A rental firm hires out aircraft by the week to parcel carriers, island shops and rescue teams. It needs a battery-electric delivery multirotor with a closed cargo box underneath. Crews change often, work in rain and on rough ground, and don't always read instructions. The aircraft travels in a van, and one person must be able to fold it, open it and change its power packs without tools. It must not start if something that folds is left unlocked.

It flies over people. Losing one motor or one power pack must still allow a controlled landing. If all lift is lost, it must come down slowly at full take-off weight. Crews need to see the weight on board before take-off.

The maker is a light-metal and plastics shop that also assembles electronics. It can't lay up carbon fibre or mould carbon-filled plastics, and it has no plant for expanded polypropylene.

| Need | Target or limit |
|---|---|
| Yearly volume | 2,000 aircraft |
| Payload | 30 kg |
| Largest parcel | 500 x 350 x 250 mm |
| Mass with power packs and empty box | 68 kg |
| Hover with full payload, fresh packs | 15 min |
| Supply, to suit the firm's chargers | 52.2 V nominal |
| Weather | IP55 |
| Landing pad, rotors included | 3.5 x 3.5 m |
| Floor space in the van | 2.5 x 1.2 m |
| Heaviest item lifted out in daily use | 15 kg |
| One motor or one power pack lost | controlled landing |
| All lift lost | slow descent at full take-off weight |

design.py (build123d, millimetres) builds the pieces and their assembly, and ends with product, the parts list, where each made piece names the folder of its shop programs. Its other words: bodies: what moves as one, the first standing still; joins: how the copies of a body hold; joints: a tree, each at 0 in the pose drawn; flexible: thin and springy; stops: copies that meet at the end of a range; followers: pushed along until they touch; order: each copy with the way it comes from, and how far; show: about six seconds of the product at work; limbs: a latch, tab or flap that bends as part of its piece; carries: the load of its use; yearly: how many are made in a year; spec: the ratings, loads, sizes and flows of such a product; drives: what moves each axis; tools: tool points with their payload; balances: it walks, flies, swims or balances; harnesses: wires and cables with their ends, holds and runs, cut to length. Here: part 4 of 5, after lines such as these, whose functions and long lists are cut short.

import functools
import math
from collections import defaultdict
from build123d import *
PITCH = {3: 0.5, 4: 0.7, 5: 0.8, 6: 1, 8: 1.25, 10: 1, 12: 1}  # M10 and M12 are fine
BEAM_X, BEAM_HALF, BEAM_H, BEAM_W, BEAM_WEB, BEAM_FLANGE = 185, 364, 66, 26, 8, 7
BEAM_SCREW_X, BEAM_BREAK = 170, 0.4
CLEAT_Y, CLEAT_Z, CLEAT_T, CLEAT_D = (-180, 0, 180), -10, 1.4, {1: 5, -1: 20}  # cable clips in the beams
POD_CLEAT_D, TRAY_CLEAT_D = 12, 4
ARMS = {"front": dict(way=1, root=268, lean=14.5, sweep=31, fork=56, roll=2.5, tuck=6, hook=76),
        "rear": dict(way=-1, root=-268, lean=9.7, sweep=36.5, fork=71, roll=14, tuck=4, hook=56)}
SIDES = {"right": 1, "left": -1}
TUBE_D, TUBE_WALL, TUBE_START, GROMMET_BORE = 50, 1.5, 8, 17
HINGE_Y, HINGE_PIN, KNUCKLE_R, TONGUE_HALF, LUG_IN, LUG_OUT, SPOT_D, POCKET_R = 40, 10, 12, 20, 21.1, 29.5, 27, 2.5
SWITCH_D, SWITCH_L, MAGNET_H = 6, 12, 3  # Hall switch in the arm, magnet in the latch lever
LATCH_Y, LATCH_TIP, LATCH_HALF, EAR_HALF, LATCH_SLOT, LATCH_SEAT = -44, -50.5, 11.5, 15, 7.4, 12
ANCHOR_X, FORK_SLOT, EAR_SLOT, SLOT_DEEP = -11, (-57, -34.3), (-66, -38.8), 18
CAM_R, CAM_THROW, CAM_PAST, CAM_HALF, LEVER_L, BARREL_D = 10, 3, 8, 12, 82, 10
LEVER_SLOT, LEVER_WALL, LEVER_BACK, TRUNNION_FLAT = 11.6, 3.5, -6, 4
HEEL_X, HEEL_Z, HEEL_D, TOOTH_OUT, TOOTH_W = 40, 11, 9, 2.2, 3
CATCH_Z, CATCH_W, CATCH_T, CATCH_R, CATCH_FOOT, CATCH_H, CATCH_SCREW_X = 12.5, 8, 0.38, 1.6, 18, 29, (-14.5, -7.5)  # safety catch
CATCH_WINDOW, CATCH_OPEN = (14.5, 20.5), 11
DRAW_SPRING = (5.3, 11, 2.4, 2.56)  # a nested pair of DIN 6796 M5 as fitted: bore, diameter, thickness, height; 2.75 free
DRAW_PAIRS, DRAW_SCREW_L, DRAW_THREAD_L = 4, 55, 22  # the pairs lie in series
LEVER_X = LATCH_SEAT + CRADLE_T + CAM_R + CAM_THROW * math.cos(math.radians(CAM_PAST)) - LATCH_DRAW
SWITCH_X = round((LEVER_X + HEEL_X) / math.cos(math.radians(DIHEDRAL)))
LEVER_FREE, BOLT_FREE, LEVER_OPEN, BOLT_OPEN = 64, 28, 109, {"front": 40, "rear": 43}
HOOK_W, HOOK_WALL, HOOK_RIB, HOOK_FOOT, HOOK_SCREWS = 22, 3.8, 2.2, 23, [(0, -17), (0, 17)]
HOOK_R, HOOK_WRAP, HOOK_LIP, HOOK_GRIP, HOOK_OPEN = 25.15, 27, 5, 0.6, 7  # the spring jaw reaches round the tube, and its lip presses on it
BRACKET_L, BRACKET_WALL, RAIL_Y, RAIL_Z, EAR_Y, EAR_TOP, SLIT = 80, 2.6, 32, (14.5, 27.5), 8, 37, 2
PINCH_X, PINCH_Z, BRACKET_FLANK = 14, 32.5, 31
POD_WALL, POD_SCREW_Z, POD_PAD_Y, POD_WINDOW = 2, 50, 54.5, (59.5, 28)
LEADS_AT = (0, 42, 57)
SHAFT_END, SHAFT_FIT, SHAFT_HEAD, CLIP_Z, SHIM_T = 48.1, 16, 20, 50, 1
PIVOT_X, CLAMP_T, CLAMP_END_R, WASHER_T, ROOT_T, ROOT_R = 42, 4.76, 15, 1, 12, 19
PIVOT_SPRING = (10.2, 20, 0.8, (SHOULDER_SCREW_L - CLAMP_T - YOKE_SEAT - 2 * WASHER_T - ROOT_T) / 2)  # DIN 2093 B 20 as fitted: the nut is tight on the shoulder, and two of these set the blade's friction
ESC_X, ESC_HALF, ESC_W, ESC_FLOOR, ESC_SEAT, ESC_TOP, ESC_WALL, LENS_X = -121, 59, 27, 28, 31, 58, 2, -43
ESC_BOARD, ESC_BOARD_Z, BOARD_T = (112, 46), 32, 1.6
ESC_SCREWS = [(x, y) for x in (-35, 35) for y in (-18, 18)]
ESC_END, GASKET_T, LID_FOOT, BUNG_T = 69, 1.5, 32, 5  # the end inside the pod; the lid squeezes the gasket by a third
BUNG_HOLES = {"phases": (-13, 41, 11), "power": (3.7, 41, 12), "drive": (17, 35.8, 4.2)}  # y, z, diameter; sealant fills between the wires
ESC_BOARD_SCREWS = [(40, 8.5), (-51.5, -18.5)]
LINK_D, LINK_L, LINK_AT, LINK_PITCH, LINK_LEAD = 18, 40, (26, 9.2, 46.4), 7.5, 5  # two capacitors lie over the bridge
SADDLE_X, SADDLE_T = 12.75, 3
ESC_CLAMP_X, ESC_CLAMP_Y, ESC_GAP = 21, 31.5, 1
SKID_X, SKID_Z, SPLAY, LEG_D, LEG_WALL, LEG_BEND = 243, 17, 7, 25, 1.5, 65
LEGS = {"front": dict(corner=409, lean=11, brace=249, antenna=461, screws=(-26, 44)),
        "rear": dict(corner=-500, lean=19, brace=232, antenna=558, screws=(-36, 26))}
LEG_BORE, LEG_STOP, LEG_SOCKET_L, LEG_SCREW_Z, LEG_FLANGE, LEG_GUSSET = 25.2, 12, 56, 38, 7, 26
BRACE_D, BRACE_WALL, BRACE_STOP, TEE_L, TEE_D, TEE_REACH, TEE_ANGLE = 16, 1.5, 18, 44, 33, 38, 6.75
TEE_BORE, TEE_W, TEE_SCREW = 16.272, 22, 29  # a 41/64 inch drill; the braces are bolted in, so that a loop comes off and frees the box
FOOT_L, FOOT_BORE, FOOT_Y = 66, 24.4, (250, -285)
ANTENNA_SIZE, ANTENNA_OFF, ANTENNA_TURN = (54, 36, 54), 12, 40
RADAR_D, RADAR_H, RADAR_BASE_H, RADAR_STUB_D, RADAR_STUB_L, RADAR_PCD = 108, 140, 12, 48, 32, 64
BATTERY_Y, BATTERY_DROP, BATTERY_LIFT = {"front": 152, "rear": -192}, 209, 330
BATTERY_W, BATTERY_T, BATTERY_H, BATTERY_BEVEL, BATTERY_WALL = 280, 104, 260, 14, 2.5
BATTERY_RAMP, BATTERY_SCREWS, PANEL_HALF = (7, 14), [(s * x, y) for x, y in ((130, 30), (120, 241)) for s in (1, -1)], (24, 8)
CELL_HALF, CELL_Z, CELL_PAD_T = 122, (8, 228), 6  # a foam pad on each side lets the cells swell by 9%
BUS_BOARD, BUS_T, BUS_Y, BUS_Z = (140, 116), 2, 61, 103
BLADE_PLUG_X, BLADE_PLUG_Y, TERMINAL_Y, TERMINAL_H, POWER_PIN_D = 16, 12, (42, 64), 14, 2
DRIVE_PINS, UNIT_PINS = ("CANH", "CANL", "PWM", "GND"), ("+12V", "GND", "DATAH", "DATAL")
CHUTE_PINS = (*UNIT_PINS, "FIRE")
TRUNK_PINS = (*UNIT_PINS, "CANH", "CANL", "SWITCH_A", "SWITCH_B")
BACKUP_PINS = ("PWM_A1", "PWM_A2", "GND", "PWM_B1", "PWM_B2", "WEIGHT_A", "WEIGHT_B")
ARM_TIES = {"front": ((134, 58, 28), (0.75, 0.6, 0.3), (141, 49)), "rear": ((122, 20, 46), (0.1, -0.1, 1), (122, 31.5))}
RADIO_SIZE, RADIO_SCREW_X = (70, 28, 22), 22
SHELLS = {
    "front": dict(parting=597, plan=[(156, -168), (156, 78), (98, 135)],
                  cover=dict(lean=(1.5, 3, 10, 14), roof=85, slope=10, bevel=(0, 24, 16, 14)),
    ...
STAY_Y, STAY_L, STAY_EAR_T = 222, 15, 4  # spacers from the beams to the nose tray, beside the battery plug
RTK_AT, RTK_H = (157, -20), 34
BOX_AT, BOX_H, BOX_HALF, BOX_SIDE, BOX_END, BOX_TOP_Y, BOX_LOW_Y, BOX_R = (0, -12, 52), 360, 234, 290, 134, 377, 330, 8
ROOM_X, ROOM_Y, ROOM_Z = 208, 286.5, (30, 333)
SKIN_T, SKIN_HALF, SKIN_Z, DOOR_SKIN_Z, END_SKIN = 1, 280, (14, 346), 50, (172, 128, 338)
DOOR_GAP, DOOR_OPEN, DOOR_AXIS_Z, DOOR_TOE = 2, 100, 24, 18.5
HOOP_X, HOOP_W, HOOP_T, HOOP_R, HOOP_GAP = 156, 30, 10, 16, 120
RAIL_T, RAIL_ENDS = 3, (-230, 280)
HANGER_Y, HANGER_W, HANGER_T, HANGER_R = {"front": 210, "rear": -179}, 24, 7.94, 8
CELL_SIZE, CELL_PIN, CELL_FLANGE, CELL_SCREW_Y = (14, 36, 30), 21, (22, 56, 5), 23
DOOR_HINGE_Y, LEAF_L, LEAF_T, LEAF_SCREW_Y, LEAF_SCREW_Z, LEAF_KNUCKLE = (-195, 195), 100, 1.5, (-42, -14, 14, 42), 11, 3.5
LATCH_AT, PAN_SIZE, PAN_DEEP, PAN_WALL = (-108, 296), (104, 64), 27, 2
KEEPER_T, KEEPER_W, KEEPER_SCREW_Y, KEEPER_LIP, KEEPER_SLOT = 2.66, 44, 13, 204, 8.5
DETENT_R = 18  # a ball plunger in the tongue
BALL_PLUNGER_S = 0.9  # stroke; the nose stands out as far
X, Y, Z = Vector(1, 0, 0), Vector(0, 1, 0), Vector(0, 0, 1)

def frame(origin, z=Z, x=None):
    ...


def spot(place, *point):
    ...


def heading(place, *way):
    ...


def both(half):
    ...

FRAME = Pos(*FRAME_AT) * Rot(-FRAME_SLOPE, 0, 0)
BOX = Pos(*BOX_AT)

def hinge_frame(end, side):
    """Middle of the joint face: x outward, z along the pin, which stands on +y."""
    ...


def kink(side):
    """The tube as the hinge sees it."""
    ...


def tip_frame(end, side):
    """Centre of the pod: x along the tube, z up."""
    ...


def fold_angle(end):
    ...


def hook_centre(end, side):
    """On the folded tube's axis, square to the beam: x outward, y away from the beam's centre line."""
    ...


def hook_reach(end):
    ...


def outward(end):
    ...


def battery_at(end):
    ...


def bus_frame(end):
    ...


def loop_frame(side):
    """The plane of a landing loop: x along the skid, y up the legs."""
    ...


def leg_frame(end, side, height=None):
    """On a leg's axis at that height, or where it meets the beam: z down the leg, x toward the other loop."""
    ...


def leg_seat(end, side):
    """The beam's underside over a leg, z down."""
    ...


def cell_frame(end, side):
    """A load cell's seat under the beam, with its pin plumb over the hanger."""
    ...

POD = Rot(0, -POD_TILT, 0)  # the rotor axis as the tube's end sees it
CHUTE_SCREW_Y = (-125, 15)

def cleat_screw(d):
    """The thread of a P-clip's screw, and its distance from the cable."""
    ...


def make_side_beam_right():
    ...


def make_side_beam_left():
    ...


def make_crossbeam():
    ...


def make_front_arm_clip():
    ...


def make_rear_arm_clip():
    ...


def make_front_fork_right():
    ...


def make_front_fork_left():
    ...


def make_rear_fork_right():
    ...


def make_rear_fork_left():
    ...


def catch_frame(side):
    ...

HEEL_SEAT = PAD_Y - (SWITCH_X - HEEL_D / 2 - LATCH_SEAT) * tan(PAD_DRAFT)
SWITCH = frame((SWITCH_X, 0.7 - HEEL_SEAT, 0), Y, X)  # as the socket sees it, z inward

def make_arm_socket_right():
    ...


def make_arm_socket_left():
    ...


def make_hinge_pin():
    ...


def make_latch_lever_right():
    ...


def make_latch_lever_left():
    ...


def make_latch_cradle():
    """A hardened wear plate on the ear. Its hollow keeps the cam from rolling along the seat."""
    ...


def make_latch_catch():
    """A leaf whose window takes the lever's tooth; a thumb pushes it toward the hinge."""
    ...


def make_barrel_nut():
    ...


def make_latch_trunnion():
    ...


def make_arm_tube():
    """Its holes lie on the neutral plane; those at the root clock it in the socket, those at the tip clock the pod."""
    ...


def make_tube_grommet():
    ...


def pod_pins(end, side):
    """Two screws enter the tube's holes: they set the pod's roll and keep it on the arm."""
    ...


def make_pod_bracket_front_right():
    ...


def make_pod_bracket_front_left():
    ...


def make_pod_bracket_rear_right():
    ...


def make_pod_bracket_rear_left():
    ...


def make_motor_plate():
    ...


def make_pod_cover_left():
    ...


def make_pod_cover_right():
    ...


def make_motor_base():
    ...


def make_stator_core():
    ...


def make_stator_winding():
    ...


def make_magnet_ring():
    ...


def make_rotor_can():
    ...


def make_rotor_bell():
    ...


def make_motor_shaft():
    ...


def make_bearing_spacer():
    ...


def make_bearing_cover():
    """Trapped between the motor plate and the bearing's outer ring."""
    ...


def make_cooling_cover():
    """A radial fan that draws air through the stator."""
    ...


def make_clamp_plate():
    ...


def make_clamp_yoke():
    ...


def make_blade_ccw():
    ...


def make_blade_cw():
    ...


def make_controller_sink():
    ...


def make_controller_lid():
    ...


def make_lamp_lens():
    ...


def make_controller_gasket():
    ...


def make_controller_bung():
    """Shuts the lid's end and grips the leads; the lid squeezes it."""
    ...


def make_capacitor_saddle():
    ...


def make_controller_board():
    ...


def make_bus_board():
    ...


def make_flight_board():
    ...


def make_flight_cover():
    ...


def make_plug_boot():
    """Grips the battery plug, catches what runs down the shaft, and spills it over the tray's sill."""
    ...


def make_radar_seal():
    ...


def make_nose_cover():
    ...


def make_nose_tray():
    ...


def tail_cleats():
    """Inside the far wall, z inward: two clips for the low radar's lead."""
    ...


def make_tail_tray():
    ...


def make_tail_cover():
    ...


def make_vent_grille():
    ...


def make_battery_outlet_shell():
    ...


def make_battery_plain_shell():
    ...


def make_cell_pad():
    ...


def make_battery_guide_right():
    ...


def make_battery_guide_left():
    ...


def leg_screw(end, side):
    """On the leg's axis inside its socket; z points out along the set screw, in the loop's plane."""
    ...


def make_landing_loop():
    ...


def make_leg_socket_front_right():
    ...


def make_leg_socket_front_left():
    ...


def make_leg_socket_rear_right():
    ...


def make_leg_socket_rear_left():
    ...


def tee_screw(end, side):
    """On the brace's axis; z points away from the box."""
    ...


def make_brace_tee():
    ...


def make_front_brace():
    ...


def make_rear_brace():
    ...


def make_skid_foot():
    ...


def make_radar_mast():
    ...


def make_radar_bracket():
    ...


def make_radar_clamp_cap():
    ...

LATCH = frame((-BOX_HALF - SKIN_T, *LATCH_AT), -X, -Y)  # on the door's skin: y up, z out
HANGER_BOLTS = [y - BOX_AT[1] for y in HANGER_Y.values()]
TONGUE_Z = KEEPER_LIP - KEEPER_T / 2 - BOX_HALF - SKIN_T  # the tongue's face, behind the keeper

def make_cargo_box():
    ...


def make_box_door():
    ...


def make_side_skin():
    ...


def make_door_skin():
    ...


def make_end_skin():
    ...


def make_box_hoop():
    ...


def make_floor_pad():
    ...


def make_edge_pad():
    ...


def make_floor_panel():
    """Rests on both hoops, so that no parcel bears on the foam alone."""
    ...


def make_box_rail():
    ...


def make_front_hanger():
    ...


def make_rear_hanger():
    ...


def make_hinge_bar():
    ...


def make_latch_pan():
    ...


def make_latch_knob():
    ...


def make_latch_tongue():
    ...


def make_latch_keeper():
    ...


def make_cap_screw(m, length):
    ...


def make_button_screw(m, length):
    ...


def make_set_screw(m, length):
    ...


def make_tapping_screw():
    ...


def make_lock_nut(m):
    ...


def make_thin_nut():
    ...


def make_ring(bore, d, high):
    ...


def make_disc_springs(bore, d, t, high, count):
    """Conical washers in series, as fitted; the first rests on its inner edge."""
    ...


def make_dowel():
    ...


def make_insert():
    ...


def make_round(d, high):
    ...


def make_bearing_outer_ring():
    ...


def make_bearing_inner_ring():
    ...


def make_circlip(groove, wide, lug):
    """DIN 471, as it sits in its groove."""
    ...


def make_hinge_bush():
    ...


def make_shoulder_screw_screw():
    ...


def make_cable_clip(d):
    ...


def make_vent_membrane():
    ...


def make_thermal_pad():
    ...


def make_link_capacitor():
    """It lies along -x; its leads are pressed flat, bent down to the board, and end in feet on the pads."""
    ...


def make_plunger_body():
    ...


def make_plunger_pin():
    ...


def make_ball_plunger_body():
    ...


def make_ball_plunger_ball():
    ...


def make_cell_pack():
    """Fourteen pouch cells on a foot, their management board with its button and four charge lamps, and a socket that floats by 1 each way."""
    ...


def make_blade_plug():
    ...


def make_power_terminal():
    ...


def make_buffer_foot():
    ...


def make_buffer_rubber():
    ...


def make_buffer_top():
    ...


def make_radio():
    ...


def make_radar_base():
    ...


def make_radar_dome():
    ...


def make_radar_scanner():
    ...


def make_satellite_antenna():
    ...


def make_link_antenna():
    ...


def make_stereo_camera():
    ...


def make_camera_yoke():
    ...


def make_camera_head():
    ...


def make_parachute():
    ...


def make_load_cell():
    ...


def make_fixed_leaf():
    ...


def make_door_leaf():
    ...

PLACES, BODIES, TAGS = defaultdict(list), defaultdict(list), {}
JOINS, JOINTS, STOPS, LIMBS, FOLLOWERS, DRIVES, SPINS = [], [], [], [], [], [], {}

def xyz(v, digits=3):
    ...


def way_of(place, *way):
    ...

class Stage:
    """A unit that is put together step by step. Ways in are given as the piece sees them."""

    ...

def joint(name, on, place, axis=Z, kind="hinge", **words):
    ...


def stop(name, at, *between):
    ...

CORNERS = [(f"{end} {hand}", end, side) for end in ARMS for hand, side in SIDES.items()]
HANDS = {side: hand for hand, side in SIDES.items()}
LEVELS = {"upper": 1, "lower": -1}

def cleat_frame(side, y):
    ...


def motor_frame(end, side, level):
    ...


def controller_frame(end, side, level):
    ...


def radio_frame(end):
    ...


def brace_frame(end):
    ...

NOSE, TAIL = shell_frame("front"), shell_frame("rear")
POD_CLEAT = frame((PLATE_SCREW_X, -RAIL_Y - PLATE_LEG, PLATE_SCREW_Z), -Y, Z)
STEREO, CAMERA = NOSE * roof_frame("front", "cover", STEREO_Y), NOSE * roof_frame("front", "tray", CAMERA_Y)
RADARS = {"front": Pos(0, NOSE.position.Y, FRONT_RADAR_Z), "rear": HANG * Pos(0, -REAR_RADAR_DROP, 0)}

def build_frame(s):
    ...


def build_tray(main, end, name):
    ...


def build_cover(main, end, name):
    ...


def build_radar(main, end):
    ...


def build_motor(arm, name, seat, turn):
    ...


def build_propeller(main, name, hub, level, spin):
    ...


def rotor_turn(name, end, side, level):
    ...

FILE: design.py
def build_arm(main, name, end, side):
    s, hinge, tip = Stage(f"{name} arm", f"{name} arm"), hinge_frame(end, side), tip_frame(end, side)
    axis, pin = hinge * kink(side), hinge * frame((0, HINGE_Y, 0), Z * (-side * ARMS[end]["way"]))
    socket = s.put(f"Arm socket {HANDS[side]}", axis)
    for k in (1, -1):
        s.put("Hinge bush", pin * frame((0, 0, k * TONGUE_HALF), Z * k), travel=14, press=socket)
    cradle = s.put("Latch cradle", hinge * frame((LATCH_SEAT, LATCH_Y, 0), X, Y), Z, 90, glue=socket)
    tube = s.put("Arm tube", axis * Pos(TUBE_START, 0, 0), X, 90, glue=socket)
    TAGS[name, "switch"] = s.put("Arm switch", axis * SWITCH, -Z, glue=socket)
    s.screws("Set", 3, 5, axis, [(SWITCH_X, 28.1, 0)], Y)
    s.put(f"Pod bracket {name}", tip, X, 90, clamp=tube)
    for seat in pod_pins(end, side):
        s.screws("Button", 5, 8, tip * seat, [(0, 0, 0)])
    s.screws("Cap", 4, 16, tip, [(x, EAR_Y, PINCH_Z) for x in both(PINCH_X)], Y)
    TAGS[name, "grommet"] = s.put("Tube grommet", tip * frame((BRACKET_L / 2, 0, 0), X), press=tube)
    sinks = []
    for word, level in LEVELS.items():
        build_motor(s, f"{name} {word}", motor_frame(end, side, level), rotor_turn(name, end, side, level))
        sinks.append(s.put("Controller sink", controller_frame(end, side, level), clamp=tube))
    for (word, level), sink in zip(LEVELS.items(), sinks):
        seat = controller_frame(end, side, level)
        s.screws("Cap", 4, 40, seat, [(x, ESC_CLAMP_Y, ESC_SEAT) for x in both(ESC_CLAMP_X)])
        s.put("Thermal pad", seat, glue=sink)
        board = TAGS[f"{name} {word}", "controller"] = s.put("Controller board", seat * Pos(0, 0, ESC_BOARD_Z))
        s.screws("Button", 3, 5, seat, [(*p, ESC_BOARD_Z + BOARD_T) for p in ESC_BOARD_SCREWS])
        saddle = s.put("Capacitor saddle", seat * Plane.YZ.offset(SADDLE_X).location, Y, glue=board)
        for y in both(LINK_AT[1]):
            s.put("Link capacitor", seat * Pos(LINK_AT[0], y, LINK_AT[2]), glue=saddle, solder=board)
        gasket = s.put("Controller gasket", seat * Pos(0, 0, ESC_SEAT), glue=sink)
        TAGS[f"{name} {word}", "bung"] = s.put("Controller bung", seat * Plane.YZ.offset(ESC_END - BUNG_T).location, Y, glue=gasket)
    main.fit(s, hinge, X, 50)
    pivot = main.put("Hinge pin", pin, Z, 66)
    main.put("Hinge circlip", pin * Pos(0, 0, -LUG_OUT - 1.1), -Z, 8, snap=pivot)
    barrel, latch = hinge * Pos(LEVER_X, LATCH_Y, 0), Stage(f"{name} latch")
    lever = latch.put(f"Latch lever {HANDS[side]}", barrel, body=f"{name} lever")
    latch.put("Arm magnet", barrel * frame((HEEL_X, -LATCH_Y - HEEL_SEAT - 0.2, -side * HEEL_Z), -Y), -Z, body=f"{name} lever", glue=lever)
    latch.put("Latch trunnion", barrel, body=f"{name} bolt")
    latch.put("Draw springs", barrel * frame((TRUNNION_FLAT, 0, 0), X, Y), X, body=f"{name} bolt")
    main.fit(latch, hinge, Vector(1, -2, 0), 40)
    main.put("Draw screw", barrel * frame((TRUNNION_FLAT + DRAW_PAIRS * DRAW_SPRING[3], 0, 0), X), Z, LEVER_L + 50, body=f"{name} bolt")  # down the lever's channel
    seat = hinge * catch_frame(side)
    catch, = main.step([main.copy("Latch catch", seat, s.body)], None, None, None, path=[xyz(heading(seat, -3, 0, 0)), xyz(heading(seat, 0, 0, 40))])
    main.screws("Button", 3, 5, seat, [(x, 0, CATCH_T) for x in CATCH_SCREW_X], body=s.body)
    LIMBS.append({"name": f"{name} catch", "of": catch, "box": [[-2, -CATCH_W, 3], [2, CATCH_W, CATCH_H + 1]], "at": xyz(spot(seat, -CATCH_T / 2, 0, 3)), "axis": way_of(seat, -Y), "range": [0, CATCH_OPEN]})
    joint(f"{name} bolt", "frame", hinge * Pos(ANCHOR_X, LATCH_Y, 0), -Z, range=[0, BOLT_OPEN[end]], after={f"{name} catch": CATCH_OPEN, f"{name} lever": LEVER_FREE}, holds_by=[lever, cradle])
    joint(f"{name} lever", f"{name} bolt", barrel, -Z, range=[0, LEVER_OPEN], after={f"{name} catch": CATCH_OPEN}, holds_by=[lever, cradle])
    stop(f"{name} lever", 0, lever, socket)
    stowed = {**TAGS.get((side, "stowed"), {}), f"{name} lever": LEVER_FREE, f"{name} bolt": BOLT_FREE}
    for corner in (c for c in CORNERS if c[2] == side):
        for word, level in LEVELS.items():  # blades laid side by side in line with their arm
            rotor = f"{corner[0]} {word}"
            stowed |= {f"{rotor} rotor": (270 - rotor_turn(*corner, level)) % 360, f"{rotor} blade 1": 90, f"{rotor} blade 2": -90}
    TAGS[side, "stowed"] = {**stowed, s.body: fold_angle(end)}  # the front arm folds first
    joint(s.body, "frame", hinge * Pos(0, HINGE_Y, 0), range=[0, fold_angle(end)], after=stowed, holds_by=[lever, cradle])
    stop(s.body, 0, socket, TAGS[name, "fork"])
    hook, jaws, (x, y) = TAGS[name, "hook"], hook_centre(end, side), hook_reach(end)
    stop(s.body, fold_angle(end), tube, hook)
    LIMBS.append({"name": f"{name} hook jaw", "of": hook, "box": [[x - TUBE_D, y + 3, -HOOK_W], [x + TUBE_D, y + TUBE_D, HOOK_W]],
                  "at": xyz(spot(jaws, -HOOK_R - HOOK_WALL / 2, 3, 0)), "axis": way_of(jaws, Z), "range": [0, HOOK_OPEN]})
    FOLLOWERS.append({"joint": f"{name} hook jaw", "between": [f"{name} hook jaw", tube], "toward": -1})


def close_pod(main, name, end, side):
    body, pod = f"{name} arm", tip_frame(end, side) * POD
    for word, level in LEVELS.items():
        s, seat = Stage(f"{name} {word} lid", body), controller_frame(end, side, level)
        s.put(f"{end.title()} lamp lens", seat, -X, glue=s.put("Controller lid", seat))
        main.fit(s, seat, Z, 40)
        main.screws("Cap", 3, 8, seat, [(*p, ESC_BOARD_Z + BOARD_T + ESC_WALL) for p in ESC_SCREWS], body=body)
    for k, hand in HANDS.items():
        main.put(f"Pod cover {hand}", pod, Y * -k, 90, body=body)
        main.screws("Button", 3, 8, pod, [(0, -k * (POD_PAD_Y + POD_WALL), z) for z in both(POD_SCREW_Z)], Y * -k, body=body)
    for word, level in LEVELS.items():  # neighbours, and the two of a pair, turn opposite ways
        hub = motor_frame(end, side, level) * Rot(0, 0, rotor_turn(name, end, side, level))
        build_propeller(main, f"{name} {word}", hub, level, side * ARMS[end]["way"] * level)


def build_door(box):
    s, latch = Stage("door", "door"), BOX * LATCH
    door = s.put("Box door", BOX)
    s.put("Hinge bar", BOX * Pos(-BOX_HALF, 0, DOOR_AXIS_Z + LEAF_SCREW_Z), -X, glue=door)
    skin = s.put("Door skin", BOX * frame((-BOX_HALF - SKIN_T, 0, 0), X, Y), -Z, glue=door)
    pan = s.put("Latch pan", latch, Z, 40, glue=skin)
    knob = s.put("Latch knob", latch, Z, 40, body="door knob")
    spring = s.put("Latch wave washer", latch * Pos(0, 0, TONGUE_Z), -Z, body="door knob")
    s.put("Latch tongue", latch * Pos(0, 0, TONGUE_Z - KEEPER_T), -Z, body="door knob")
    s.put("Washer M4", latch * Pos(0, 0, TONGUE_Z - KEEPER_T - 0.8), -Z, body="door knob")
    s.screws("Button", 4, 6, latch, [(0, 0, TONGUE_Z - KEEPER_T - 0.8)], -Z, body="door knob")
    detent = latch * Pos(0, -DETENT_R, -PAN_DEEP - 0.2)
    _, ball = s.put_unit({"Detent body": "door knob", "Detent ball": "door detent"}, detent, -Z, 15)
    box.fit(s, BOX, Vector(0, 1, 0), 700)
    for y in DOOR_HINGE_Y:
        pin = BOX * Pos(-BOX_HALF - LEAF_KNUCKLE, y, DOOR_AXIS_Z)
        box.put_unit({"Fixed leaf": None, "Door leaf": "door"}, pin, -X)
        for body, z in zip(("frame", "door"), both(LEAF_SCREW_Z)):
            box.screws("Button", 4, 6, pin, [(LEAF_KNUCKLE - LEAF_T, dy, z) for dy in LEAF_SCREW_Y], -X, body=body)
    joint("door", "frame", pin, -Y, range=[0, DOOR_OPEN], after={"door knob": 90}, holds_by="hand")
    joint("door knob", "door", latch, range=[0, 90], holds_by=[spring, pan])
    joint("door detent", "door knob", detent, -Z, "slide", range=[0, BALL_PLUNGER_S])
    FOLLOWERS.append({"joint": "door detent", "between": [ball, pan], "toward": -1})
    for turn in (0, 90):
        stop("door knob", turn, knob, pan)
    stop("door", 0, door, "Cargo box-1")


def build_box(main):
    s = Stage("cargo box")
    box = s.put("Cargo box", BOX)
    s.put("Side skin", BOX * frame((BOX_HALF, 0, 0), X, Y), glue=box)
    s.put("Hinge bar", BOX * Pos(-BOX_HALF, 0, DOOR_AXIS_Z - LEAF_SCREW_Z), -X, glue=box)
    for side in HANDS:
        s.put("End skin", BOX * frame((0, side * (BOX_LOW_Y + BOX_TOP_Y) / 2, BOX_H / 2), (0, side * BOX_H, BOX_LOW_Y - BOX_TOP_Y), X * -side), glue=box)
        line = BOX * Pos(side * HOOP_X, 0, 0)
        s.put("Box hoop", line, -X, 420)
        s.put_all("Spacer sleeve", [line * Pos(0, y, ROOM_Z[1]) for y in HANGER_BOLTS])
        s.put("Box rail", line * Pos(0, 0, BOX_H))
        for end, y in zip(ARMS, HANGER_BOLTS):
            s.put(f"{end.title()} hanger", line * frame((0, y, BOX_H + RAIL_T), Z, X * side))
        s.screws("Cap", 6, 60, line, [(0, y, BOX_H + RAIL_T + HANGER_T) for y in HANGER_BOLTS])
        s.put_all("Lock nut M6", [line * frame((0, y, ROOM_Z[1] - HOOP_T), -Z) for y in HANGER_BOLTS])
    for name, x in (("Floor pad", 0), *(("Edge pad", x) for x in both((ROOM_X + HOOP_X + HOOP_W / 2) / 2))):
        pad, = s.step([s.copy(name, BOX * Pos(x, 0, ROOM_Z[0]))], None, None, None, path=[[0, 0, 30], [-480, 0, 0]])
        JOINS.append([pad, box, "glue"])
    panel, = s.step([s.copy("Floor panel", BOX * Pos(0, 0, ROOM_Z[0] + HOOP_T))], None, None, None, path=[[0, 0, 30], [-480, 0, 0]])
    JOINS.extend([panel, hoop, "glue"] for hoop in ("Box hoop-1", "Box hoop-2"))
    keeper = BOX * Pos(-HOOP_X, LATCH_AT[0], ROOM_Z[1] - HOOP_T)
    s.put("Latch keeper", keeper, -Z)
    s.screws("Button", 4, 8, keeper, [(0, y, -KEEPER_T) for y in both(KEEPER_SCREW_Y)], -Z, aside=[(0, 0, -30), (-150, 0, 0)])
    build_door(s)
    main.fit(s, BOX, -Z, 260)
    for name, end, side in CORNERS:
        main.screws("Button", 6, 20, cell_frame(end, side), [(side * (CELL_SIZE[0] / 2 + HANGER_T), 0, -CELL_PIN)], X * side)


def antenna_frame(end, side):
    return leg_frame(end, side, LEGS[end]["antenna"]) * Rot(0, 0, 180 - side * ARMS[end]["way"] * ANTENNA_TURN)


def build_landing_frame(main):
    for side, hand in HANDS.items():
        s = Stage(f"{hand} landing loop")
        loop = TAGS[side, "loop"] = s.put("Landing loop", loop_frame(side))
        for y in FOOT_Y:
            foot, = s.step([s.copy("Skid foot", frame((side * SKID_X, y, SKID_Z), Z, Y))], None, None, None, along=loop)
            JOINS.append([foot, loop, "press"])
        for end, leg in LEGS.items():
            s.put("Brace tee", leg_frame(end, side, leg["brace"]), -Z, 520, glue=loop)
            TAGS[f"{end} {hand}", "antenna"] = s.put("Link antenna", antenna_frame(end, side), -Z, 180, clamp=loop)
            s.put(f"Leg socket {end} {hand}", leg_frame(end, side), -Z, 60, glue=loop)
            s.screws("Set", 3, 6, leg_screw(end, side), [(0, 0, 16.3)])
        main.fit(s, FRAME, X * side, 120)
        for end, leg in LEGS.items():
            main.screws("Cap", 6, 14, leg_seat(end, side), [(x, 0, LEG_FLANGE) for x in leg["screws"]])
            if side > 0:
                main.put(f"{end.title()} brace", brace_frame(end), -X)
            main.screws("Button", 4, 30, tee_screw(end, side), [(0, 0, TEE_W / 2)])
            main.put("Lock nut M4", tee_screw(end, side) * frame((0, 0, -TEE_W / 2), -Z), Z, 9)


def build_battery(main, end):
    s, seat = Stage(f"{end} battery", f"{end} battery"), battery_at(end) * outward(end)
    plain, outlet, pad = seat * frame((0, 0, 0), -Y, X), seat * frame((0, 0, 0), Y, -X), Pos(0, 0, BATTERY_T / 2 - BATTERY_WALL - CELL_PAD_T)
    back = s.put("Battery plain shell", plain)
    pack = s.put("Cell pack", seat, Y, 60, glue=s.put("Cell pad", plain * pad, -Z, 60, glue=back))
    s.put("Cell pad", outlet * pad, Z, 50, glue=pack)
    s.put("Battery outlet shell", outlet, Z, 90, glue=back)  # the glue seals the seam
    s.put_all("Tapping screw", [plain * Pos(*p, BATTERY_WALL) for p in BATTERY_SCREWS], Z, 62)
    main.fit(s, seat, Z, BATTERY_LIFT)
    main.steps[-1]["aside"] = {TAGS[end, "plunger"]: [5, 0, 0]}
    # It clicks in by itself; one hand draws the plunger while the other lifts it
    joint(s.body, "frame", seat, kind="slide", range=[0, BATTERY_LIFT], comes_out=True, holds_by="hand", after={f"{end} plunger": 5})
    stop(s.body, 0, back, TAGS[f"{end} right", "guide"])


def build_aircraft():
    main = Stage("aircraft")
    build_frame(main)
    build_tray(main, "front", "Nose tray")
    build_tray(main, "rear", "Tail tray")
    build_box(main)
    build_landing_frame(main)
    for end in ARMS:
        build_radar(main, end)
    main.put("Parachute", FRAME, Z, 150)
    main.screws("Cap", 6, 12, FRAME, [(x, y, BEAM_H / 2 + 6) for x in both(BEAM_SCREW_X) for y in CHUTE_SCREW_Y])
    for corner in CORNERS:
        build_arm(main, *corner)
    build_cover(main, "front", "Nose cover")
    build_cover(main, "rear", "Tail cover")
    for corner in CORNERS:
        close_pod(main, *corner)
    for end in ARMS:
        build_battery(main, end)
    return main.steps


ORDER = build_aircraft()


# ---------------------------------------------------------------- wiring

# 52.2 V: two batteries, 132 A each in loaded hover; each plugs onto a bus board, and two 35 mm2 cables tie the boards. A battery's button switches it on
#   and off: it closes only when its seated pin is earthed and its voltage matches the bus, through its precharge, and reports over the sensor bus.
#   Each controller takes 33 A (77 A for seconds) through a 60 A fuse, an XT90 plug and an 8 mm2 pair.
# Motors: three AWG10 phase leads each, from the controller beside the pod, soldered on the bench. They have no brake or encoder.
# 12 V: three fused 1 A converters on each bus board, for its radar, its radio and the flight board with cameras and parachute.
# 3.3 V: the flight board makes its own; a current-limited regulator on each bus board feeds the latch switches and load cells.
# The flight board commands the controllers over CAN at 500 kbit/s, and each by a PWM line of its own through another plug; either is enough, and a
#   controller keeps its last command through a restart of the flight board. A second CAN bus carries the sensors; pictures go to the video radio by coax.
# Lugs and signal plugs are sealed with silicone once they are fitted

HARNESSES, SPREAD = [], "@rear left latch"
COLOURS = ("red", "black", "yellow", "green", "white", "blue", "orange", "brown", "grey", "violet", "pink", "white")
FREE_LENGTHS = {"battery tie": (190, 205, 181, 181, 305, 335), "front trunk": (225,), "front backup": (225,), "rear trunk": (135, 125, 110, 225, 181, 181, 290, 75, 85, 190),
                "stereo camera": (185,), "pilot camera": (100,), "stereo video": (150,), "pilot video": (165,),
                "front radio": (140,), "rear radio": (85,), "front radar": (120,), "rear radar": (190, 100, 100, 315, 100, 155), "phases": (17, 84),
                "front arm": (975, 72, 75, 90, 85, 16.5, 99, 58, 78, 90, 85, 16.5, 99), "rear arm": (1027, 59, 90, 90, 85, 16.5, 99, 59, 100, 90, 85, 16.5, 99),
                "front switch": (300,), "rear switch": (365,), "front load cell": (155,), "rear load cell": (215,),
                "front antenna": (245,), "rear antenna": (220,), "rear satellite": (155,)}


def trunk_net(net, end):
    """The name that a bus board's own line has on the flight board."""
    return f"{net}_{end.upper()}" if net == "+12V" or "_" in net else net


def harness(name, ends, holds, runs, covers=(), after=SPREAD, **conductors):
    """A run lists its ends and holds by name, and between them the points where it is led. Covers go with the first runs."""
    kind = " ".join(word for word in name.split() if word not in SIDES)
    lengths, laid = iter(FREE_LENGTHS.get(kind, FREE_LENGTHS["phases"])), []
    for run in runs:
        via = []
        for item in run[:-1]:
            via += [item, next(lengths)] if isinstance(item, str) else [xyz(item, 1)]
        laid.append({"via": via + run[-1:]})
    for run, cover in zip(laid, covers):
        run["cover"] = cover
    HARNESSES.append({"name": name, "after": after, "ends": ends, "holds": holds, "runs": laid, **conductors})


def end_on(copy, by, place, point, out, **words):
    return {"on": copy, "by": by, "at": xyz(spot(place, *point), 2), "out": way_of(place, out), **words}


def plug(board, number, **words):
    return {"board": board, "ref": f"J{number}", "keyed": "numbered sleeve and length", **words}


def hold(place, point, along, **holder):
    return {**holder, "at": xyz(spot(place, *point), 2), "along": way_of(place, along)}


def in_cleat(place, d, clip):
    return hold(place, (-cleat_screw(d)[1], 0, d / 2 + CLEAT_T), Y, by=clip)


def fine_wires(nets, a="a", b="b"):
    return [[net, f"{a}.{k}", f"{b}.{k}", f"AWG26 PTFE {colour}", 0.7 if net.startswith(("+12V", "GND")) else 0.05] for k, (net, colour) in enumerate(zip(nets, COLOURS), 1)]


def signal_cable(nets, a, b):
    return {"kind": "4x0.14 screened cable", "d": 3.8, "from": a, "to": b,
            "cores": [[net, str(k), str(k), colour, 0.7 if net.startswith(("+12V", "GND")) else 0.05] for k, (net, colour) in enumerate(zip(nets, COLOURS), 1)]}


def lead(name, a, b, nets, *points, cover="twisted"):
    harness(name, {"a": a, "b": b}, {}, [["a", *points, "b"]], [cover], wires=fine_wires(nets))


def coax(name, a, end, side, row, *points):
    socket = end_on(TAGS[end, "radio"], "SMA", radio_frame(end), (-side * (RADIO_SIZE[0] / 2 + 5), 7 * row, RADIO_SIZE[2] / 2 + 2), X * -side, keyed="numbered sleeve")
    harness(name, {"a": a, "b": socket}, {}, [["a", *points, "b"]], cables=[{"kind": "RG178 coax", "d": 1.8, "from": "a", "to": "b"}])


def wire_corner(name, end, side):
    """Points are given as the bus board sees them, on its +x side."""
    bus, board, hinge, tip, front = bus_frame(end), TAGS[end, "bus"], hinge_frame(end, side), tip_frame(end, side), end == "front"
    s = side * ARMS[end]["way"]
    first, (tie, along, _) = 15 - 5 * s, ARM_TIES[end]

    def led(*points):
        return [spot(bus, s * x, y, z) for x, y, z in points]

    hand, bench = "A" if s > 0 else "B", TAGS[f"{name} lower", "bung"]  # the arm is wired before it is hung, and only plugged in afterwards
    holds = {"root": hold(bus, (s * tie[0], *tie[1:]), Vector(s * along[0], *along[1:]), tie=TAGS[end, "tray"], after=SPREAD),
             "tip": hold(tip, (BRACKET_L / 2 - 3, 0, 0), X, by=TAGS[name, "grommet"])}
    ends, wires, cables = {}, [], []
    runs = [["root", spot(hinge, -ARMS[end]["fork"], -6, 0), spot(hinge, 0, 8, 0), *(spot(hinge * kink(side), x, 0, 0) for x in (100, 250, 400, 550, 700)), "tip"]]
    for k, (word, level) in enumerate(LEVELS.items()):
        driver, motor, roll = TAGS[f"{name} {word}", "controller"], motor_frame(end, side, level), tip * Rot(90 - 90 * level, 0, 0)
        out, seat = way_of(roll, 1, 0.9, 0), controller_frame(end, side, level)
        bung = {way: hold(seat, (ESC_END - BUNG_T / 2, y, z), X, by=TAGS[f"{name} {word}", "bung"]) for way, (y, z, _) in BUNG_HOLES.items()}
        ends |= {f"power {word}": plug(board, first + k, after=SPREAD), f"bus {word}": plug(board, first + 2 + k, after=SPREAD),
                 f"pads {word}": {"board": driver, "ref": "J1", "out": out}, f"drive {word}": plug(driver, 3, fitted_in_place=True)}
        runs += [[f"power {word}", "root"], [f"bus {word}", *led((104, 48 + 4 * k, 14) if front else (98, 44 + 4 * k, 17)), "root"],
                 ["tip", spot(roll, 68, 22, -3), spot(roll, 50, 43, -6), word], [word, f"bung {word}", f"pads {word}"],
                 [word, *(spot(seat, x, *BUNG_HOLES["drive"][:2]) for x in (ESC_END + 6, ESC_END - BUNG_T / 2)), f"drive {word}"]]
        holds[word] = in_cleat(motor_frame(end, side, -level) * POD_CLEAT, POD_CLEAT_D, TAGS[f"{name} {list(LEVELS)[1 - k]}", "cleat"])
        holds[f"bung {word}"] = bung["power"]
        wires += [[f"FEED_{hand}{k + 1}>VBAT", f"power {word}.2", f"pads {word}.1", "8 mm2 silicone red", 33], ["GND", f"power {word}.1", f"pads {word}.2", "8 mm2 silicone black", 33]]
        cables.append(signal_cable([f"PWM_{hand}{k + 1}>PWM" if net == "PWM" else net for net in DRIVE_PINS], f"bus {word}", f"drive {word}"))
        harness(f"{name} {word} phases", {"a": {"board": driver, "ref": "J2", "out": out},
                                          "b": end_on(TAGS[f"{name} {word}", "winding"], "lead", motor, LEADS_AT, -Z, row=way_of(motor, X), pitch=6)},
                {"bung": bung["phases"]}, [["a", "bung", spot(motor, -30, 46, 17), spot(motor, -6, 45, 33), "b"]], after=bench,
                wires=[[phase, f"a.{n}", f"b.{n}", f"AWG10 silicone {colour}", 45] for n, (phase, colour) in enumerate(zip("UVW", ("yellow", "blue", "black")), 1)])
    harness(f"{name} arm", ends, holds, runs, ["braid"], bench, wires=wires, cables=cables)
    lead(f"{name} switch", end_on(TAGS[name, "switch"], "lead", hinge * kink(side) * SWITCH, (-SWITCH_D / 2, 0, SWITCH_L - 2.5), -X), plug(board, first + 4, fitted_in_place=True),
         ("+3V3", f"SWITCH_{hand}", "GND"), spot(hinge, 0, -12, 0), spot(hinge, -ARMS[end]["fork"], -18, 0), *led(*[(140, 105, 36), (100, 80, 8)] if front else [(148, 26, 78), (136, 55, 45), (115, 84, 12)]), cover="sleeve")
    outlet = ((-side * CELL_SIZE[0] / 2, 14, -16), X * -side) if front else ((-side * 4, -CELL_SIZE[1] / 2, -16), -Y)
    lead(f"{name} load cell", end_on(TAGS[name, "cell"], "lead", cell_frame(end, side), *outlet),
         plug(board, first + 5), ("+3V3", f"WEIGHT_{hand}", "GND"), *led(*[(138, 20, 8), (128, 60, 2), (105, 86, 3)] if front else [(158, -25, 26), (138, 10, 8), (135, 60, 2), (110, 90, 3)]), cover="sleeve")
    coax(f"{name} antenna", end_on(TAGS[name, "antenna"], "lead", antenna_frame(end, side), (18, 0, -ANTENNA_SIZE[2] / 2), -Z), end, s, -1,
         *led(*[(182, 128, -40), (155, 130, -2), (144, 138, 10), (128, 164, -5), (100, 188, 18)] if front else [(172, 72, -8), (152, 72, 25), (112, 84, 80)]))
    if not front:
        coax(f"{name} satellite", end_on(TAGS[side, "satellite"], "lead", TAIL, (s * RTK_AT[0], RTK_AT[1], SHELLS[end]["cover"]["roof"] - 10), -Z), end, s, 1,
             *led((148, 50, 128), (125, 85, 120), (85, 78, 103)))


def cleats(side):
    return {word: in_cleat(cleat_frame(side, y), CLEAT_D[side], clip) for word, y, clip in zip(("aft", "mid", "fore"), CLEAT_Y, TAGS[side, "cleats"])}


def wire_frame():
    flight, front, rear = "Flight board-1", TAGS["front", "bus"], TAGS["rear", "bus"]
    rings = {f"{end} {pole}": end_on(terminal, "ring M6", Pos(spot(bus_frame(end), 0, y, BUS_T)), (0, 0, TERMINAL_H), -X, row=[0, 0, 1])
             for end in ARMS for pole, terminal, y in zip(("plus", "minus"), TAGS[end, "terminals"], TERMINAL_Y)}
    harness("battery tie", rings, cleats(-1),
            [["front plus", (-70, 252, 604), (-140, 248, 626), "fore"], ["front minus", (-70, 277, 606), (-145, 264, 630), "fore"], ["fore", "mid", "aft"],
             ["aft", (-140, -262, 738), (-85, -276, 712), (-52, -290, 668), "rear plus"],
             ["aft", (-148, -275, 745), (-88, -287, 702), (-54, -310, 664), "rear minus"]],
            wires=[[net, f"front {pole}.1", f"rear {pole}.1", f"35 mm2 silicone {colour}", 132] for net, pole, colour in (("VBAT", "plus", "red"), ("GND", "minus", "black"))])
    trunk, backup = ({end: [net if trunk_net(net, end) == net else f"{trunk_net(net, end)}>{net}" for net in pins] for end in ARMS} for pins in (TRUNK_PINS, BACKUP_PINS))
    lead("front trunk", plug(flight, 1), plug(front, 2), trunk["front"], (-20, 418, 615), (-12, 375, 645), (-9, 325, 615))
    lead("front backup", plug(flight, 6), plug(front, 5), backup["front"], (-5, 418, 615), (2, 375, 645), (9, 325, 615))
    harness("rear trunk", {"a": plug(flight, 2), "b": plug(rear, 2), "c": plug(flight, 5), "d": end_on("Parachute-1", "lead", FRAME, (108, 30, -15), X), "e": plug(flight, 7), "f": plug(rear, 5)},
            cleats(1) | {"y": hold(NOSE, (78, 20, 42), -Y), "z": hold(TAIL, (-30, 14, 6), Vector(1, 1, 0))},
            [["a", (26, 425, 610), "y"], ["e", (40, 430, 608), "y"], ["c", (55, 428, 605), "y"], ["y", (82, 345, 640), (150, 255, 632), "fore"],
             ["fore", "mid", "aft", (145, -262, 736), (75, -282, 700), "z"], ["z", "b"], ["z", "f"], ["fore", spot(FRAME, 165, 60, -10), "d"]], ["twisted"] * 8,
            wires=fine_wires(trunk["rear"]) + fine_wires(CHUTE_PINS, "c", "d") + fine_wires(backup["rear"], "e", "f"))
    lead("stereo camera", end_on("Stereo camera-1", "lead", STEREO, (-2, 0, 0), -Z), plug(flight, 3), UNIT_PINS, (-25, 455, 620), (-46, 425, 595))
    lead("pilot camera", end_on("Camera yoke-1", "lead", CAMERA, (2, 0, 0), -Z), plug(flight, 4), UNIT_PINS, *(spot(NOSE, *p) for p in ((-10, 26, -60), (-26, 18, -42), (-34, 28, -25))))
    coax("stereo video", end_on("Stereo camera-1", "lead", STEREO, (2, 0, 0), -Z), "front", -1, 1, *(spot(NOSE, *p) for p in ((-20, 62, 42), (-72, 48, 28))))
    coax("pilot video", end_on("Camera yoke-1", "lead", CAMERA, (-2, 0, 0), -Z), "front", 1, 1, *(spot(NOSE, *p) for p in ((20, 30, -60), (62, 28, -50), (82, 34, -15))))
    radio, radar = ((rail, *UNIT_PINS[1:]) for rail in ("+12V_RADIO", "+12V_RADAR"))
    lead("front radio", end_on(TAGS["front", "radio"], "lead", radio_frame("front"), (-14, RADIO_SIZE[1] / 2, 10), Y), plug(front, 4), radio, (18, 375, 638), (28, 325, 610))
    lead("rear radio", end_on(TAGS["rear", "radio"], "lead", radio_frame("rear"), (-14, -RADIO_SIZE[1] / 2, 10), -Y), plug(rear, 4), radio)
    lead("front radar", end_on(TAGS["front", "radar"], "lead", RADARS["front"], (-14, -10, -RADAR_STUB_L), -Z), plug(front, 3), radar, (-24, 340, 635))
    leg, brace, loop = leg_frame("rear", -1, LEGS["rear"]["brace"]), brace_frame("rear"), TAGS[-1, "loop"]
    harness("rear radar", {"a": end_on(TAGS["rear", "radar"], "lead", RADARS["rear"], (0, 10, -RADAR_STUB_L), -Z), "b": plug(rear, 3)},
            {word: hold(leg, (LEG_D / 2 + 2.2, 0, z), -Z, tie=loop) for word, z in (("low", -70), ("mid", -170), ("high", -270))}
            | {hand: in_cleat(TAIL * seat, TRAY_CLEAT_D, clip) for hand, seat, clip in zip(SIDES, tail_cleats(), TAGS["rear", "cleats"])},
            [["a", spot(brace, -175, -BRACE_D, 0), "low", "mid", "high", spot(leg, 30, 0, -345), (-160, -322, 618), (-142, -326, 648), (-105, -372, 656), "left", "right", (85, -385, 675), (50, -365, 690), "b"]],
            cables=[signal_cable(radar, "a", "b")])


wire_frame()
for corner in CORNERS:
    wire_corner(*corner)


# ---------------------------------------------------------------- the product

def made(folder, material, finish):
    return {"folder": folder, "material": material, "finish": finish}


def sold(name, material, finish, grams, **words):
    return {"bought": name, "material": material, "finish": finish, "grams": grams, **words}


def thread(m, start, along, length, male=False):
    return {"male": male, "d": m, "pitch": PITCH[m], "from": xyz(start), "to": xyz(Vector(start) + along * length)}


if __name__ == "__main__":
    side_beam_right = make_side_beam_right()
    side_beam_left = make_side_beam_left()
    crossbeam = make_crossbeam()
    front_arm_clip = make_front_arm_clip()
    rear_arm_clip = make_rear_arm_clip()
    front_fork_right = make_front_fork_right()
    front_fork_left = make_front_fork_left()
    rear_fork_right = make_rear_fork_right()
    rear_fork_left = make_rear_fork_left()
    arm_socket_right = make_arm_socket_right()
    arm_socket_left = make_arm_socket_left()
    hinge_pin = make_hinge_pin()
    latch_lever_right = make_latch_lever_right()
    latch_lever_left = make_latch_lever_left()
    latch_cradle = make_latch_cradle()
    latch_catch = make_latch_catch()
    latch_trunnion = make_latch_trunnion()
    barrel_nut = make_barrel_nut()
    arm_tube = make_arm_tube()
    tube_grommet = make_tube_grommet()
    pod_bracket_front_right = make_pod_bracket_front_right()
    pod_bracket_front_left = make_pod_bracket_front_left()
    pod_bracket_rear_right = make_pod_bracket_rear_right()
    pod_bracket_rear_left = make_pod_bracket_rear_left()
    motor_plate = make_motor_plate()
    pod_cover_left = make_pod_cover_left()
    pod_cover_right = make_pod_cover_right()
    motor_base = make_motor_base()
    rotor_can = make_rotor_can()
    rotor_bell = make_rotor_bell()
    motor_shaft = make_motor_shaft()
    bearing_spacer = make_bearing_spacer()
    bearing_cover = make_bearing_cover()
    cooling_cover = make_cooling_cover()
    clamp_plate = make_clamp_plate()
    clamp_yoke = make_clamp_yoke()
    blade_ccw = make_blade_ccw()
    blade_cw = make_blade_cw()
    controller_sink = make_controller_sink()
    controller_lid = make_controller_lid()
    controller_gasket = make_controller_gasket()
    controller_bung = make_controller_bung()
    capacitor_saddle = make_capacitor_saddle()
    lamp_lens = make_lamp_lens()
    controller_board = make_controller_board()
    bus_board = make_bus_board()
    flight_board = make_flight_board()
    flight_cover = make_flight_cover()
    nose_cover = make_nose_cover()
    nose_tray = make_nose_tray()
    tail_cover = make_tail_cover()
    tail_tray = make_tail_tray()
    vent_grille = make_vent_grille()
    plug_boot = make_plug_boot()
    radar_seal = make_radar_seal()
    battery_outlet_shell = make_battery_outlet_shell()
    battery_plain_shell = make_battery_plain_shell()
    cell_pad = make_cell_pad()
    battery_guide_right = make_battery_guide_right()
    battery_guide_left = make_battery_guide_left()
    landing_loop = make_landing_loop()
    leg_socket_front_right = make_leg_socket_front_right()
    leg_socket_front_left = make_leg_socket_front_left()
    leg_socket_rear_right = make_leg_socket_rear_right()
    leg_socket_rear_left = make_leg_socket_rear_left()
    brace_tee = make_brace_tee()
    front_brace = make_front_brace()
    rear_brace = make_rear_brace()
    skid_foot = make_skid_foot()
    radar_mast = make_radar_mast()
    radar_bracket = make_radar_bracket()
    radar_clamp_cap = make_radar_clamp_cap()
    cargo_box = make_cargo_box()
    box_door = make_box_door()

    side_skin = make_side_skin()
    door_skin = make_door_skin()
    end_skin = make_end_skin()
    box_hoop = make_box_hoop()
    floor_pad_part = make_floor_pad()
    edge_pad = make_edge_pad()
    floor_panel = make_floor_panel()
    box_rail = make_box_rail()
    front_hanger = make_front_hanger()
    rear_hanger = make_rear_hanger()
    hinge_bar = make_hinge_bar()
    latch_pan = make_latch_pan()
    latch_knob = make_latch_knob()
    latch_tongue = make_latch_tongue()
    latch_keeper = make_latch_keeper()
    stator_core = make_stator_core()
    stator_winding = make_stator_winding()
    magnet_ring = make_magnet_ring()
    bearing_outer_ring = make_bearing_outer_ring()
    bearing_inner_ring = make_bearing_inner_ring()
    motor_shim = make_ring(15.1, 21, SHIM_T)
    motor_circlip = make_circlip(14.3, 2.2, 3.6)
    hinge_circlip = make_circlip(9.6, 1.8, 3.3)
    hinge_bush = make_hinge_bush()
    draw_screw = make_cap_screw(5, DRAW_SCREW_L)
    draw_springs = make_disc_springs(*DRAW_SPRING, DRAW_PAIRS)
    pivot_screw = make_shoulder_screw_screw()
    pivot_springs = make_disc_springs(*PIVOT_SPRING, 2)
    blade_washer = make_ring(10.5, 20, WASHER_T)
    arm_switch = make_round(SWITCH_D, SWITCH_L)
    arm_magnet = make_round(SWITCH_D, MAGNET_H)
    cable_clip_4 = make_cable_clip(TRAY_CLEAT_D)
    cable_clip_5 = make_cable_clip(CLEAT_D[1])
    cable_clip_12 = make_cable_clip(POD_CLEAT_D)
    cable_clip_20 = make_cable_clip(CLEAT_D[-1])
    thermal_pad = make_thermal_pad()
    link_capacitor = make_link_capacitor()
    vent_membrane = make_vent_membrane()
    plunger_body = make_plunger_body()
    plunger_pin = make_plunger_pin()
    detent_body = make_ball_plunger_body()
    detent_ball = make_ball_plunger_ball()
    cell_pack = make_cell_pack()
    battery_plug = make_blade_plug()
    power_terminal = make_power_terminal()
    buffer_foot = make_buffer_foot()
    buffer_rubber = make_buffer_rubber()
    buffer_top = make_buffer_top()
    threaded_insert = make_insert()
    radio = make_radio()
    video_radio = make_radio()
    radar_base = make_radar_base()
    radar_dome = make_radar_dome()
    radar_scanner = make_radar_scanner()
    satellite_antenna = make_satellite_antenna()
    antenna_nut = make_thin_nut()
    link_antenna = make_link_antenna()
    stereo_camera = make_stereo_camera()
    camera_yoke = make_camera_yoke()
    camera_head = make_camera_head()
    parachute = make_parachute()
    load_cell = make_load_cell()
    fixed_leaf = make_fixed_leaf()
    door_leaf_part = make_door_leaf()
    tray_spacer = make_ring(4.3, 8, STAY_L)
    spacer_sleeve = make_ring(6.4, 12, BOX_H - ROOM_Z[1])
    latch_wave_washer = make_ring(10.5, 20, 0.6)
    washer_m4 = make_ring(4.3, 9, 0.8)
    lock_nut_m4 = make_lock_nut(4)
    lock_nut_m6 = make_lock_nut(6)
    lock_nut_m8 = make_lock_nut(8)
    tapping_screw = make_tapping_screw()
    dowel = make_dowel()
    button_screw_m3x5 = make_button_screw(3, 5)
    button_screw_m3x8 = make_button_screw(3, 8)
    button_screw_m4x6 = make_button_screw(4, 6)
    button_screw_m4x8 = make_button_screw(4, 8)
    button_screw_m4x10 = make_button_screw(4, 10)
    button_screw_m4x12 = make_button_screw(4, 12)
    button_screw_m4x16 = make_button_screw(4, 16)
    button_screw_m4x30 = make_button_screw(4, 30)
    button_screw_m5x8 = make_button_screw(5, 8)
    button_screw_m5x12 = make_button_screw(5, 12)
    button_screw_m6x20 = make_button_screw(6, 20)
    cap_screw_m3x8 = make_cap_screw(3, 8)
    cap_screw_m3x10 = make_cap_screw(3, 10)
    cap_screw_m4x8 = make_cap_screw(4, 8)
    cap_screw_m4x16 = make_cap_screw(4, 16)
    cap_screw_m4x25 = make_cap_screw(4, 25)
    cap_screw_m4x40 = make_cap_screw(4, 40)
    cap_screw_m5x10 = make_cap_screw(5, 10)
    cap_screw_m5x12 = make_cap_screw(5, 12)
    cap_screw_m5x14 = make_cap_screw(5, 14)
    cap_screw_m5x30 = make_cap_screw(5, 30)
    cap_screw_m6x12 = make_cap_screw(6, 12)
    cap_screw_m6x14 = make_cap_screw(6, 14)
    cap_screw_m6x16 = make_cap_screw(6, 16)
    cap_screw_m6x60 = make_cap_screw(6, 60)
    set_screw_m3x5 = make_set_screw(3, 5)
    set_screw_m3x6 = make_set_screw(3, 6)
    assembly = Compound(children=[
        *[place * side_beam_right for place in PLACES["Side beam right"]],  # Side beam right
        *[place * side_beam_left for place in PLACES["Side beam left"]],  # Side beam left
        *[place * crossbeam for place in PLACES["Crossbeam"]],  # Crossbeam
        *[place * front_arm_clip for place in PLACES["Front arm clip"]],  # Front arm clip
        *[place * rear_arm_clip for place in PLACES["Rear arm clip"]],  # Rear arm clip
        *[place * front_fork_right for place in PLACES["Front fork right"]],  # Front fork right
        *[place * front_fork_left for place in PLACES["Front fork left"]],  # Front fork left
        *[place * rear_fork_right for place in PLACES["Rear fork right"]],  # Rear fork right
        *[place * rear_fork_left for place in PLACES["Rear fork left"]],  # Rear fork left
        *[place * arm_socket_right for place in PLACES["Arm socket right"]],  # Arm socket right
        *[place * arm_socket_left for place in PLACES["Arm socket left"]],  # Arm socket left
        *[place * hinge_pin for place in PLACES["Hinge pin"]],  # Hinge pin
        *[place * latch_lever_right for place in PLACES["Latch lever right"]],  # Latch lever right
        *[place * latch_lever_left for place in PLACES["Latch lever left"]],  # Latch lever left
        *[place * latch_cradle for place in PLACES["Latch cradle"]],  # Latch cradle
        *[place * latch_catch for place in PLACES["Latch catch"]],  # Latch catch
        *[place * latch_trunnion for place in PLACES["Latch trunnion"]],  # Latch trunnion
        *[place * barrel_nut for place in PLACES["Barrel nut"]],  # Barrel nut
        *[place * arm_tube for place in PLACES["Arm tube"]],  # Arm tube
        *[place * tube_grommet for place in PLACES["Tube grommet"]],  # Tube grommet
        *[place * pod_bracket_front_right for place in PLACES["Pod bracket front right"]],  # Pod bracket front right
        *[place * pod_bracket_front_left for place in PLACES["Pod bracket front left"]],  # Pod bracket front left
        *[place * pod_bracket_rear_right for place in PLACES["Pod bracket rear right"]],  # Pod bracket rear right
        *[place * pod_bracket_rear_left for place in PLACES["Pod bracket rear left"]],  # Pod bracket rear left
        *[place * motor_plate for place in PLACES["Motor plate"]],  # Motor plate
        *[place * pod_cover_left for place in PLACES["Pod cover left"]],  # Pod cover left
        *[place * pod_cover_right for place in PLACES["Pod cover right"]],  # Pod cover right
        *[place * motor_base for place in PLACES["Motor base"]],  # Motor base
        *[place * rotor_can for place in PLACES["Rotor can"]],  # Rotor can
        *[place * rotor_bell for place in PLACES["Rotor bell"]],  # Rotor bell
        *[place * motor_shaft for place in PLACES["Motor shaft"]],  # Motor shaft
        *[place * bearing_spacer for place in PLACES["Bearing spacer"]],  # Bearing spacer
        *[place * bearing_cover for place in PLACES["Bearing cover"]],  # Bearing cover
        *[place * cooling_cover for place in PLACES["Cooling cover"]],  # Cooling cover
        *[place * clamp_plate for place in PLACES["Clamp plate"]],  # Clamp plate
        *[place * clamp_yoke for place in PLACES["Clamp yoke"]],  # Clamp yoke
        *[place * blade_ccw for place in PLACES["Blade ccw"]],  # Blade ccw
        *[place * blade_cw for place in PLACES["Blade cw"]],  # Blade cw
        *[place * controller_sink for place in PLACES["Controller sink"]],  # Controller sink
        *[place * controller_lid for place in PLACES["Controller lid"]],  # Controller lid
        *[place * controller_gasket for place in PLACES["Controller gasket"]],  # Controller gasket
        *[place * controller_bung for place in PLACES["Controller bung"]],  # Controller bung
        *[place * capacitor_saddle for place in PLACES["Capacitor saddle"]],  # Capacitor saddle
        *[place * lamp_lens for place in PLACES["Front lamp lens"]],  # Front lamp lens
        *[place * lamp_lens for place in PLACES["Rear lamp lens"]],  # Rear lamp lens
        *[place * controller_board for place in PLACES["Controller board"]],  # Controller board
        *[place * bus_board for place in PLACES["Bus board"]],  # Bus board
        *[place * flight_board for place in PLACES["Flight board"]],  # Flight board
        *[place * flight_cover for place in PLACES["Flight cover"]],  # Flight cover
        *[place * nose_cover for place in PLACES["Nose cover"]],  # Nose cover
        *[place * nose_tray for place in PLACES["Nose tray"]],  # Nose tray
        *[place * tail_cover for place in PLACES["Tail cover"]],  # Tail cover
        *[place * tail_tray for place in PLACES["Tail tray"]],  # Tail tray
        *[place * vent_grille for place in PLACES["Vent grille"]],  # Vent grille
        *[place * plug_boot for place in PLACES["Plug boot"]],  # Plug boot
        *[place * radar_seal for place in PLACES["Radar seal"]],  # Radar seal
        *[place * battery_outlet_shell for place in PLACES["Battery outlet shell"]],  # Battery outlet shell
        *[place * battery_plain_shell for place in PLACES["Battery plain shell"]],  # Battery plain shell
        *[place * cell_pad for place in PLACES["Cell pad"]],  # Cell pad
        *[place * battery_guide_right for place in PLACES["Battery guide right"]],  # Battery guide right
        *[place * battery_guide_left for place in PLACES["Battery guide left"]],  # Battery guide left
        *[place * landing_loop for place in PLACES["Landing loop"]],  # Landing loop
        *[place * leg_socket_front_right for place in PLACES["Leg socket front right"]],  # Leg socket front right
        *[place * leg_socket_front_left for place in PLACES["Leg socket front left"]],  # Leg socket front left
        *[place * leg_socket_rear_right for place in PLACES["Leg socket rear right"]],  # Leg socket rear right
        *[place * leg_socket_rear_left for place in PLACES["Leg socket rear left"]],  # Leg socket rear left
        *[place * brace_tee for place in PLACES["Brace tee"]],  # Brace tee
        *[place * front_brace for place in PLACES["Front brace"]],  # Front brace
        *[place * rear_brace for place in PLACES["Rear brace"]],  # Rear brace
        *[place * skid_foot for place in PLACES["Skid foot"]],  # Skid foot
        *[place * radar_mast for place in PLACES["Radar mast"]],  # Radar mast
        *[place * radar_bracket for place in PLACES["Radar bracket"]],  # Radar bracket
        *[place * radar_clamp_cap for place in PLACES["Radar clamp cap"]],  # Radar clamp cap
        *[place * cargo_box for place in PLACES["Cargo box"]],  # Cargo box
        *[place * box_door for place in PLACES["Box door"]],  # Box door
        *[place * side_skin for place in PLACES["Side skin"]],  # Side skin
        *[place * door_skin for place in PLACES["Door skin"]],  # Door skin
        *[place * end_skin for place in PLACES["End skin"]],  # End skin
        *[place * box_hoop for place in PLACES["Box hoop"]],  # Box hoop
        *[place * floor_pad_part for place in PLACES["Floor pad"]],  # Floor pad
        *[place * edge_pad for place in PLACES["Edge pad"]],  # Edge pad
        *[place * floor_panel for place in PLACES["Floor panel"]],  # Floor panel
        *[place * box_rail for place in PLACES["Box rail"]],  # Box rail
        *[place * front_hanger for place in PLACES["Front hanger"]],  # Front hanger
        *[place * rear_hanger for place in PLACES["Rear hanger"]],  # Rear hanger
        *[place * hinge_bar for place in PLACES["Hinge bar"]],  # Hinge bar
        *[place * latch_pan for place in PLACES["Latch pan"]],  # Latch pan
        *[place * latch_knob for place in PLACES["Latch knob"]],  # Latch knob
        *[place * latch_tongue for place in PLACES["Latch tongue"]],  # Latch tongue
        *[place * latch_keeper for place in PLACES["Latch keeper"]],  # Latch keeper
        *[place * stator_core for place in PLACES["Stator core"]],  # Stator core
        *[place * stator_winding for place in PLACES["Stator winding"]],  # Stator winding
        *[place * magnet_ring for place in PLACES["Magnet ring"]],  # Magnet ring
        *[place * bearing_outer_ring for place in PLACES["Bearing outer ring"]],  # Bearing outer ring
        *[place * bearing_inner_ring for place in PLACES["Bearing inner ring"]],  # Bearing inner ring
        *[place * motor_shim for place in PLACES["Motor shim"]],  # Motor shim
        *[place * motor_circlip for place in PLACES["Motor circlip"]],  # Motor circlip
        *[place * hinge_circlip for place in PLACES["Hinge circlip"]],  # Hinge circlip
        *[place * hinge_bush for place in PLACES["Hinge bush"]],  # Hinge bush
        *[place * draw_screw for place in PLACES["Draw screw"]],  # Draw screw
        *[place * draw_springs for place in PLACES["Draw springs"]],  # Draw springs
        *[place * pivot_screw for place in PLACES["Pivot screw"]],  # Pivot screw
        *[place * pivot_springs for place in PLACES["Pivot springs"]],  # Pivot springs
        *[place * blade_washer for place in PLACES["Blade washer"]],  # Blade washer
        *[place * arm_switch for place in PLACES["Arm switch"]],  # Arm switch
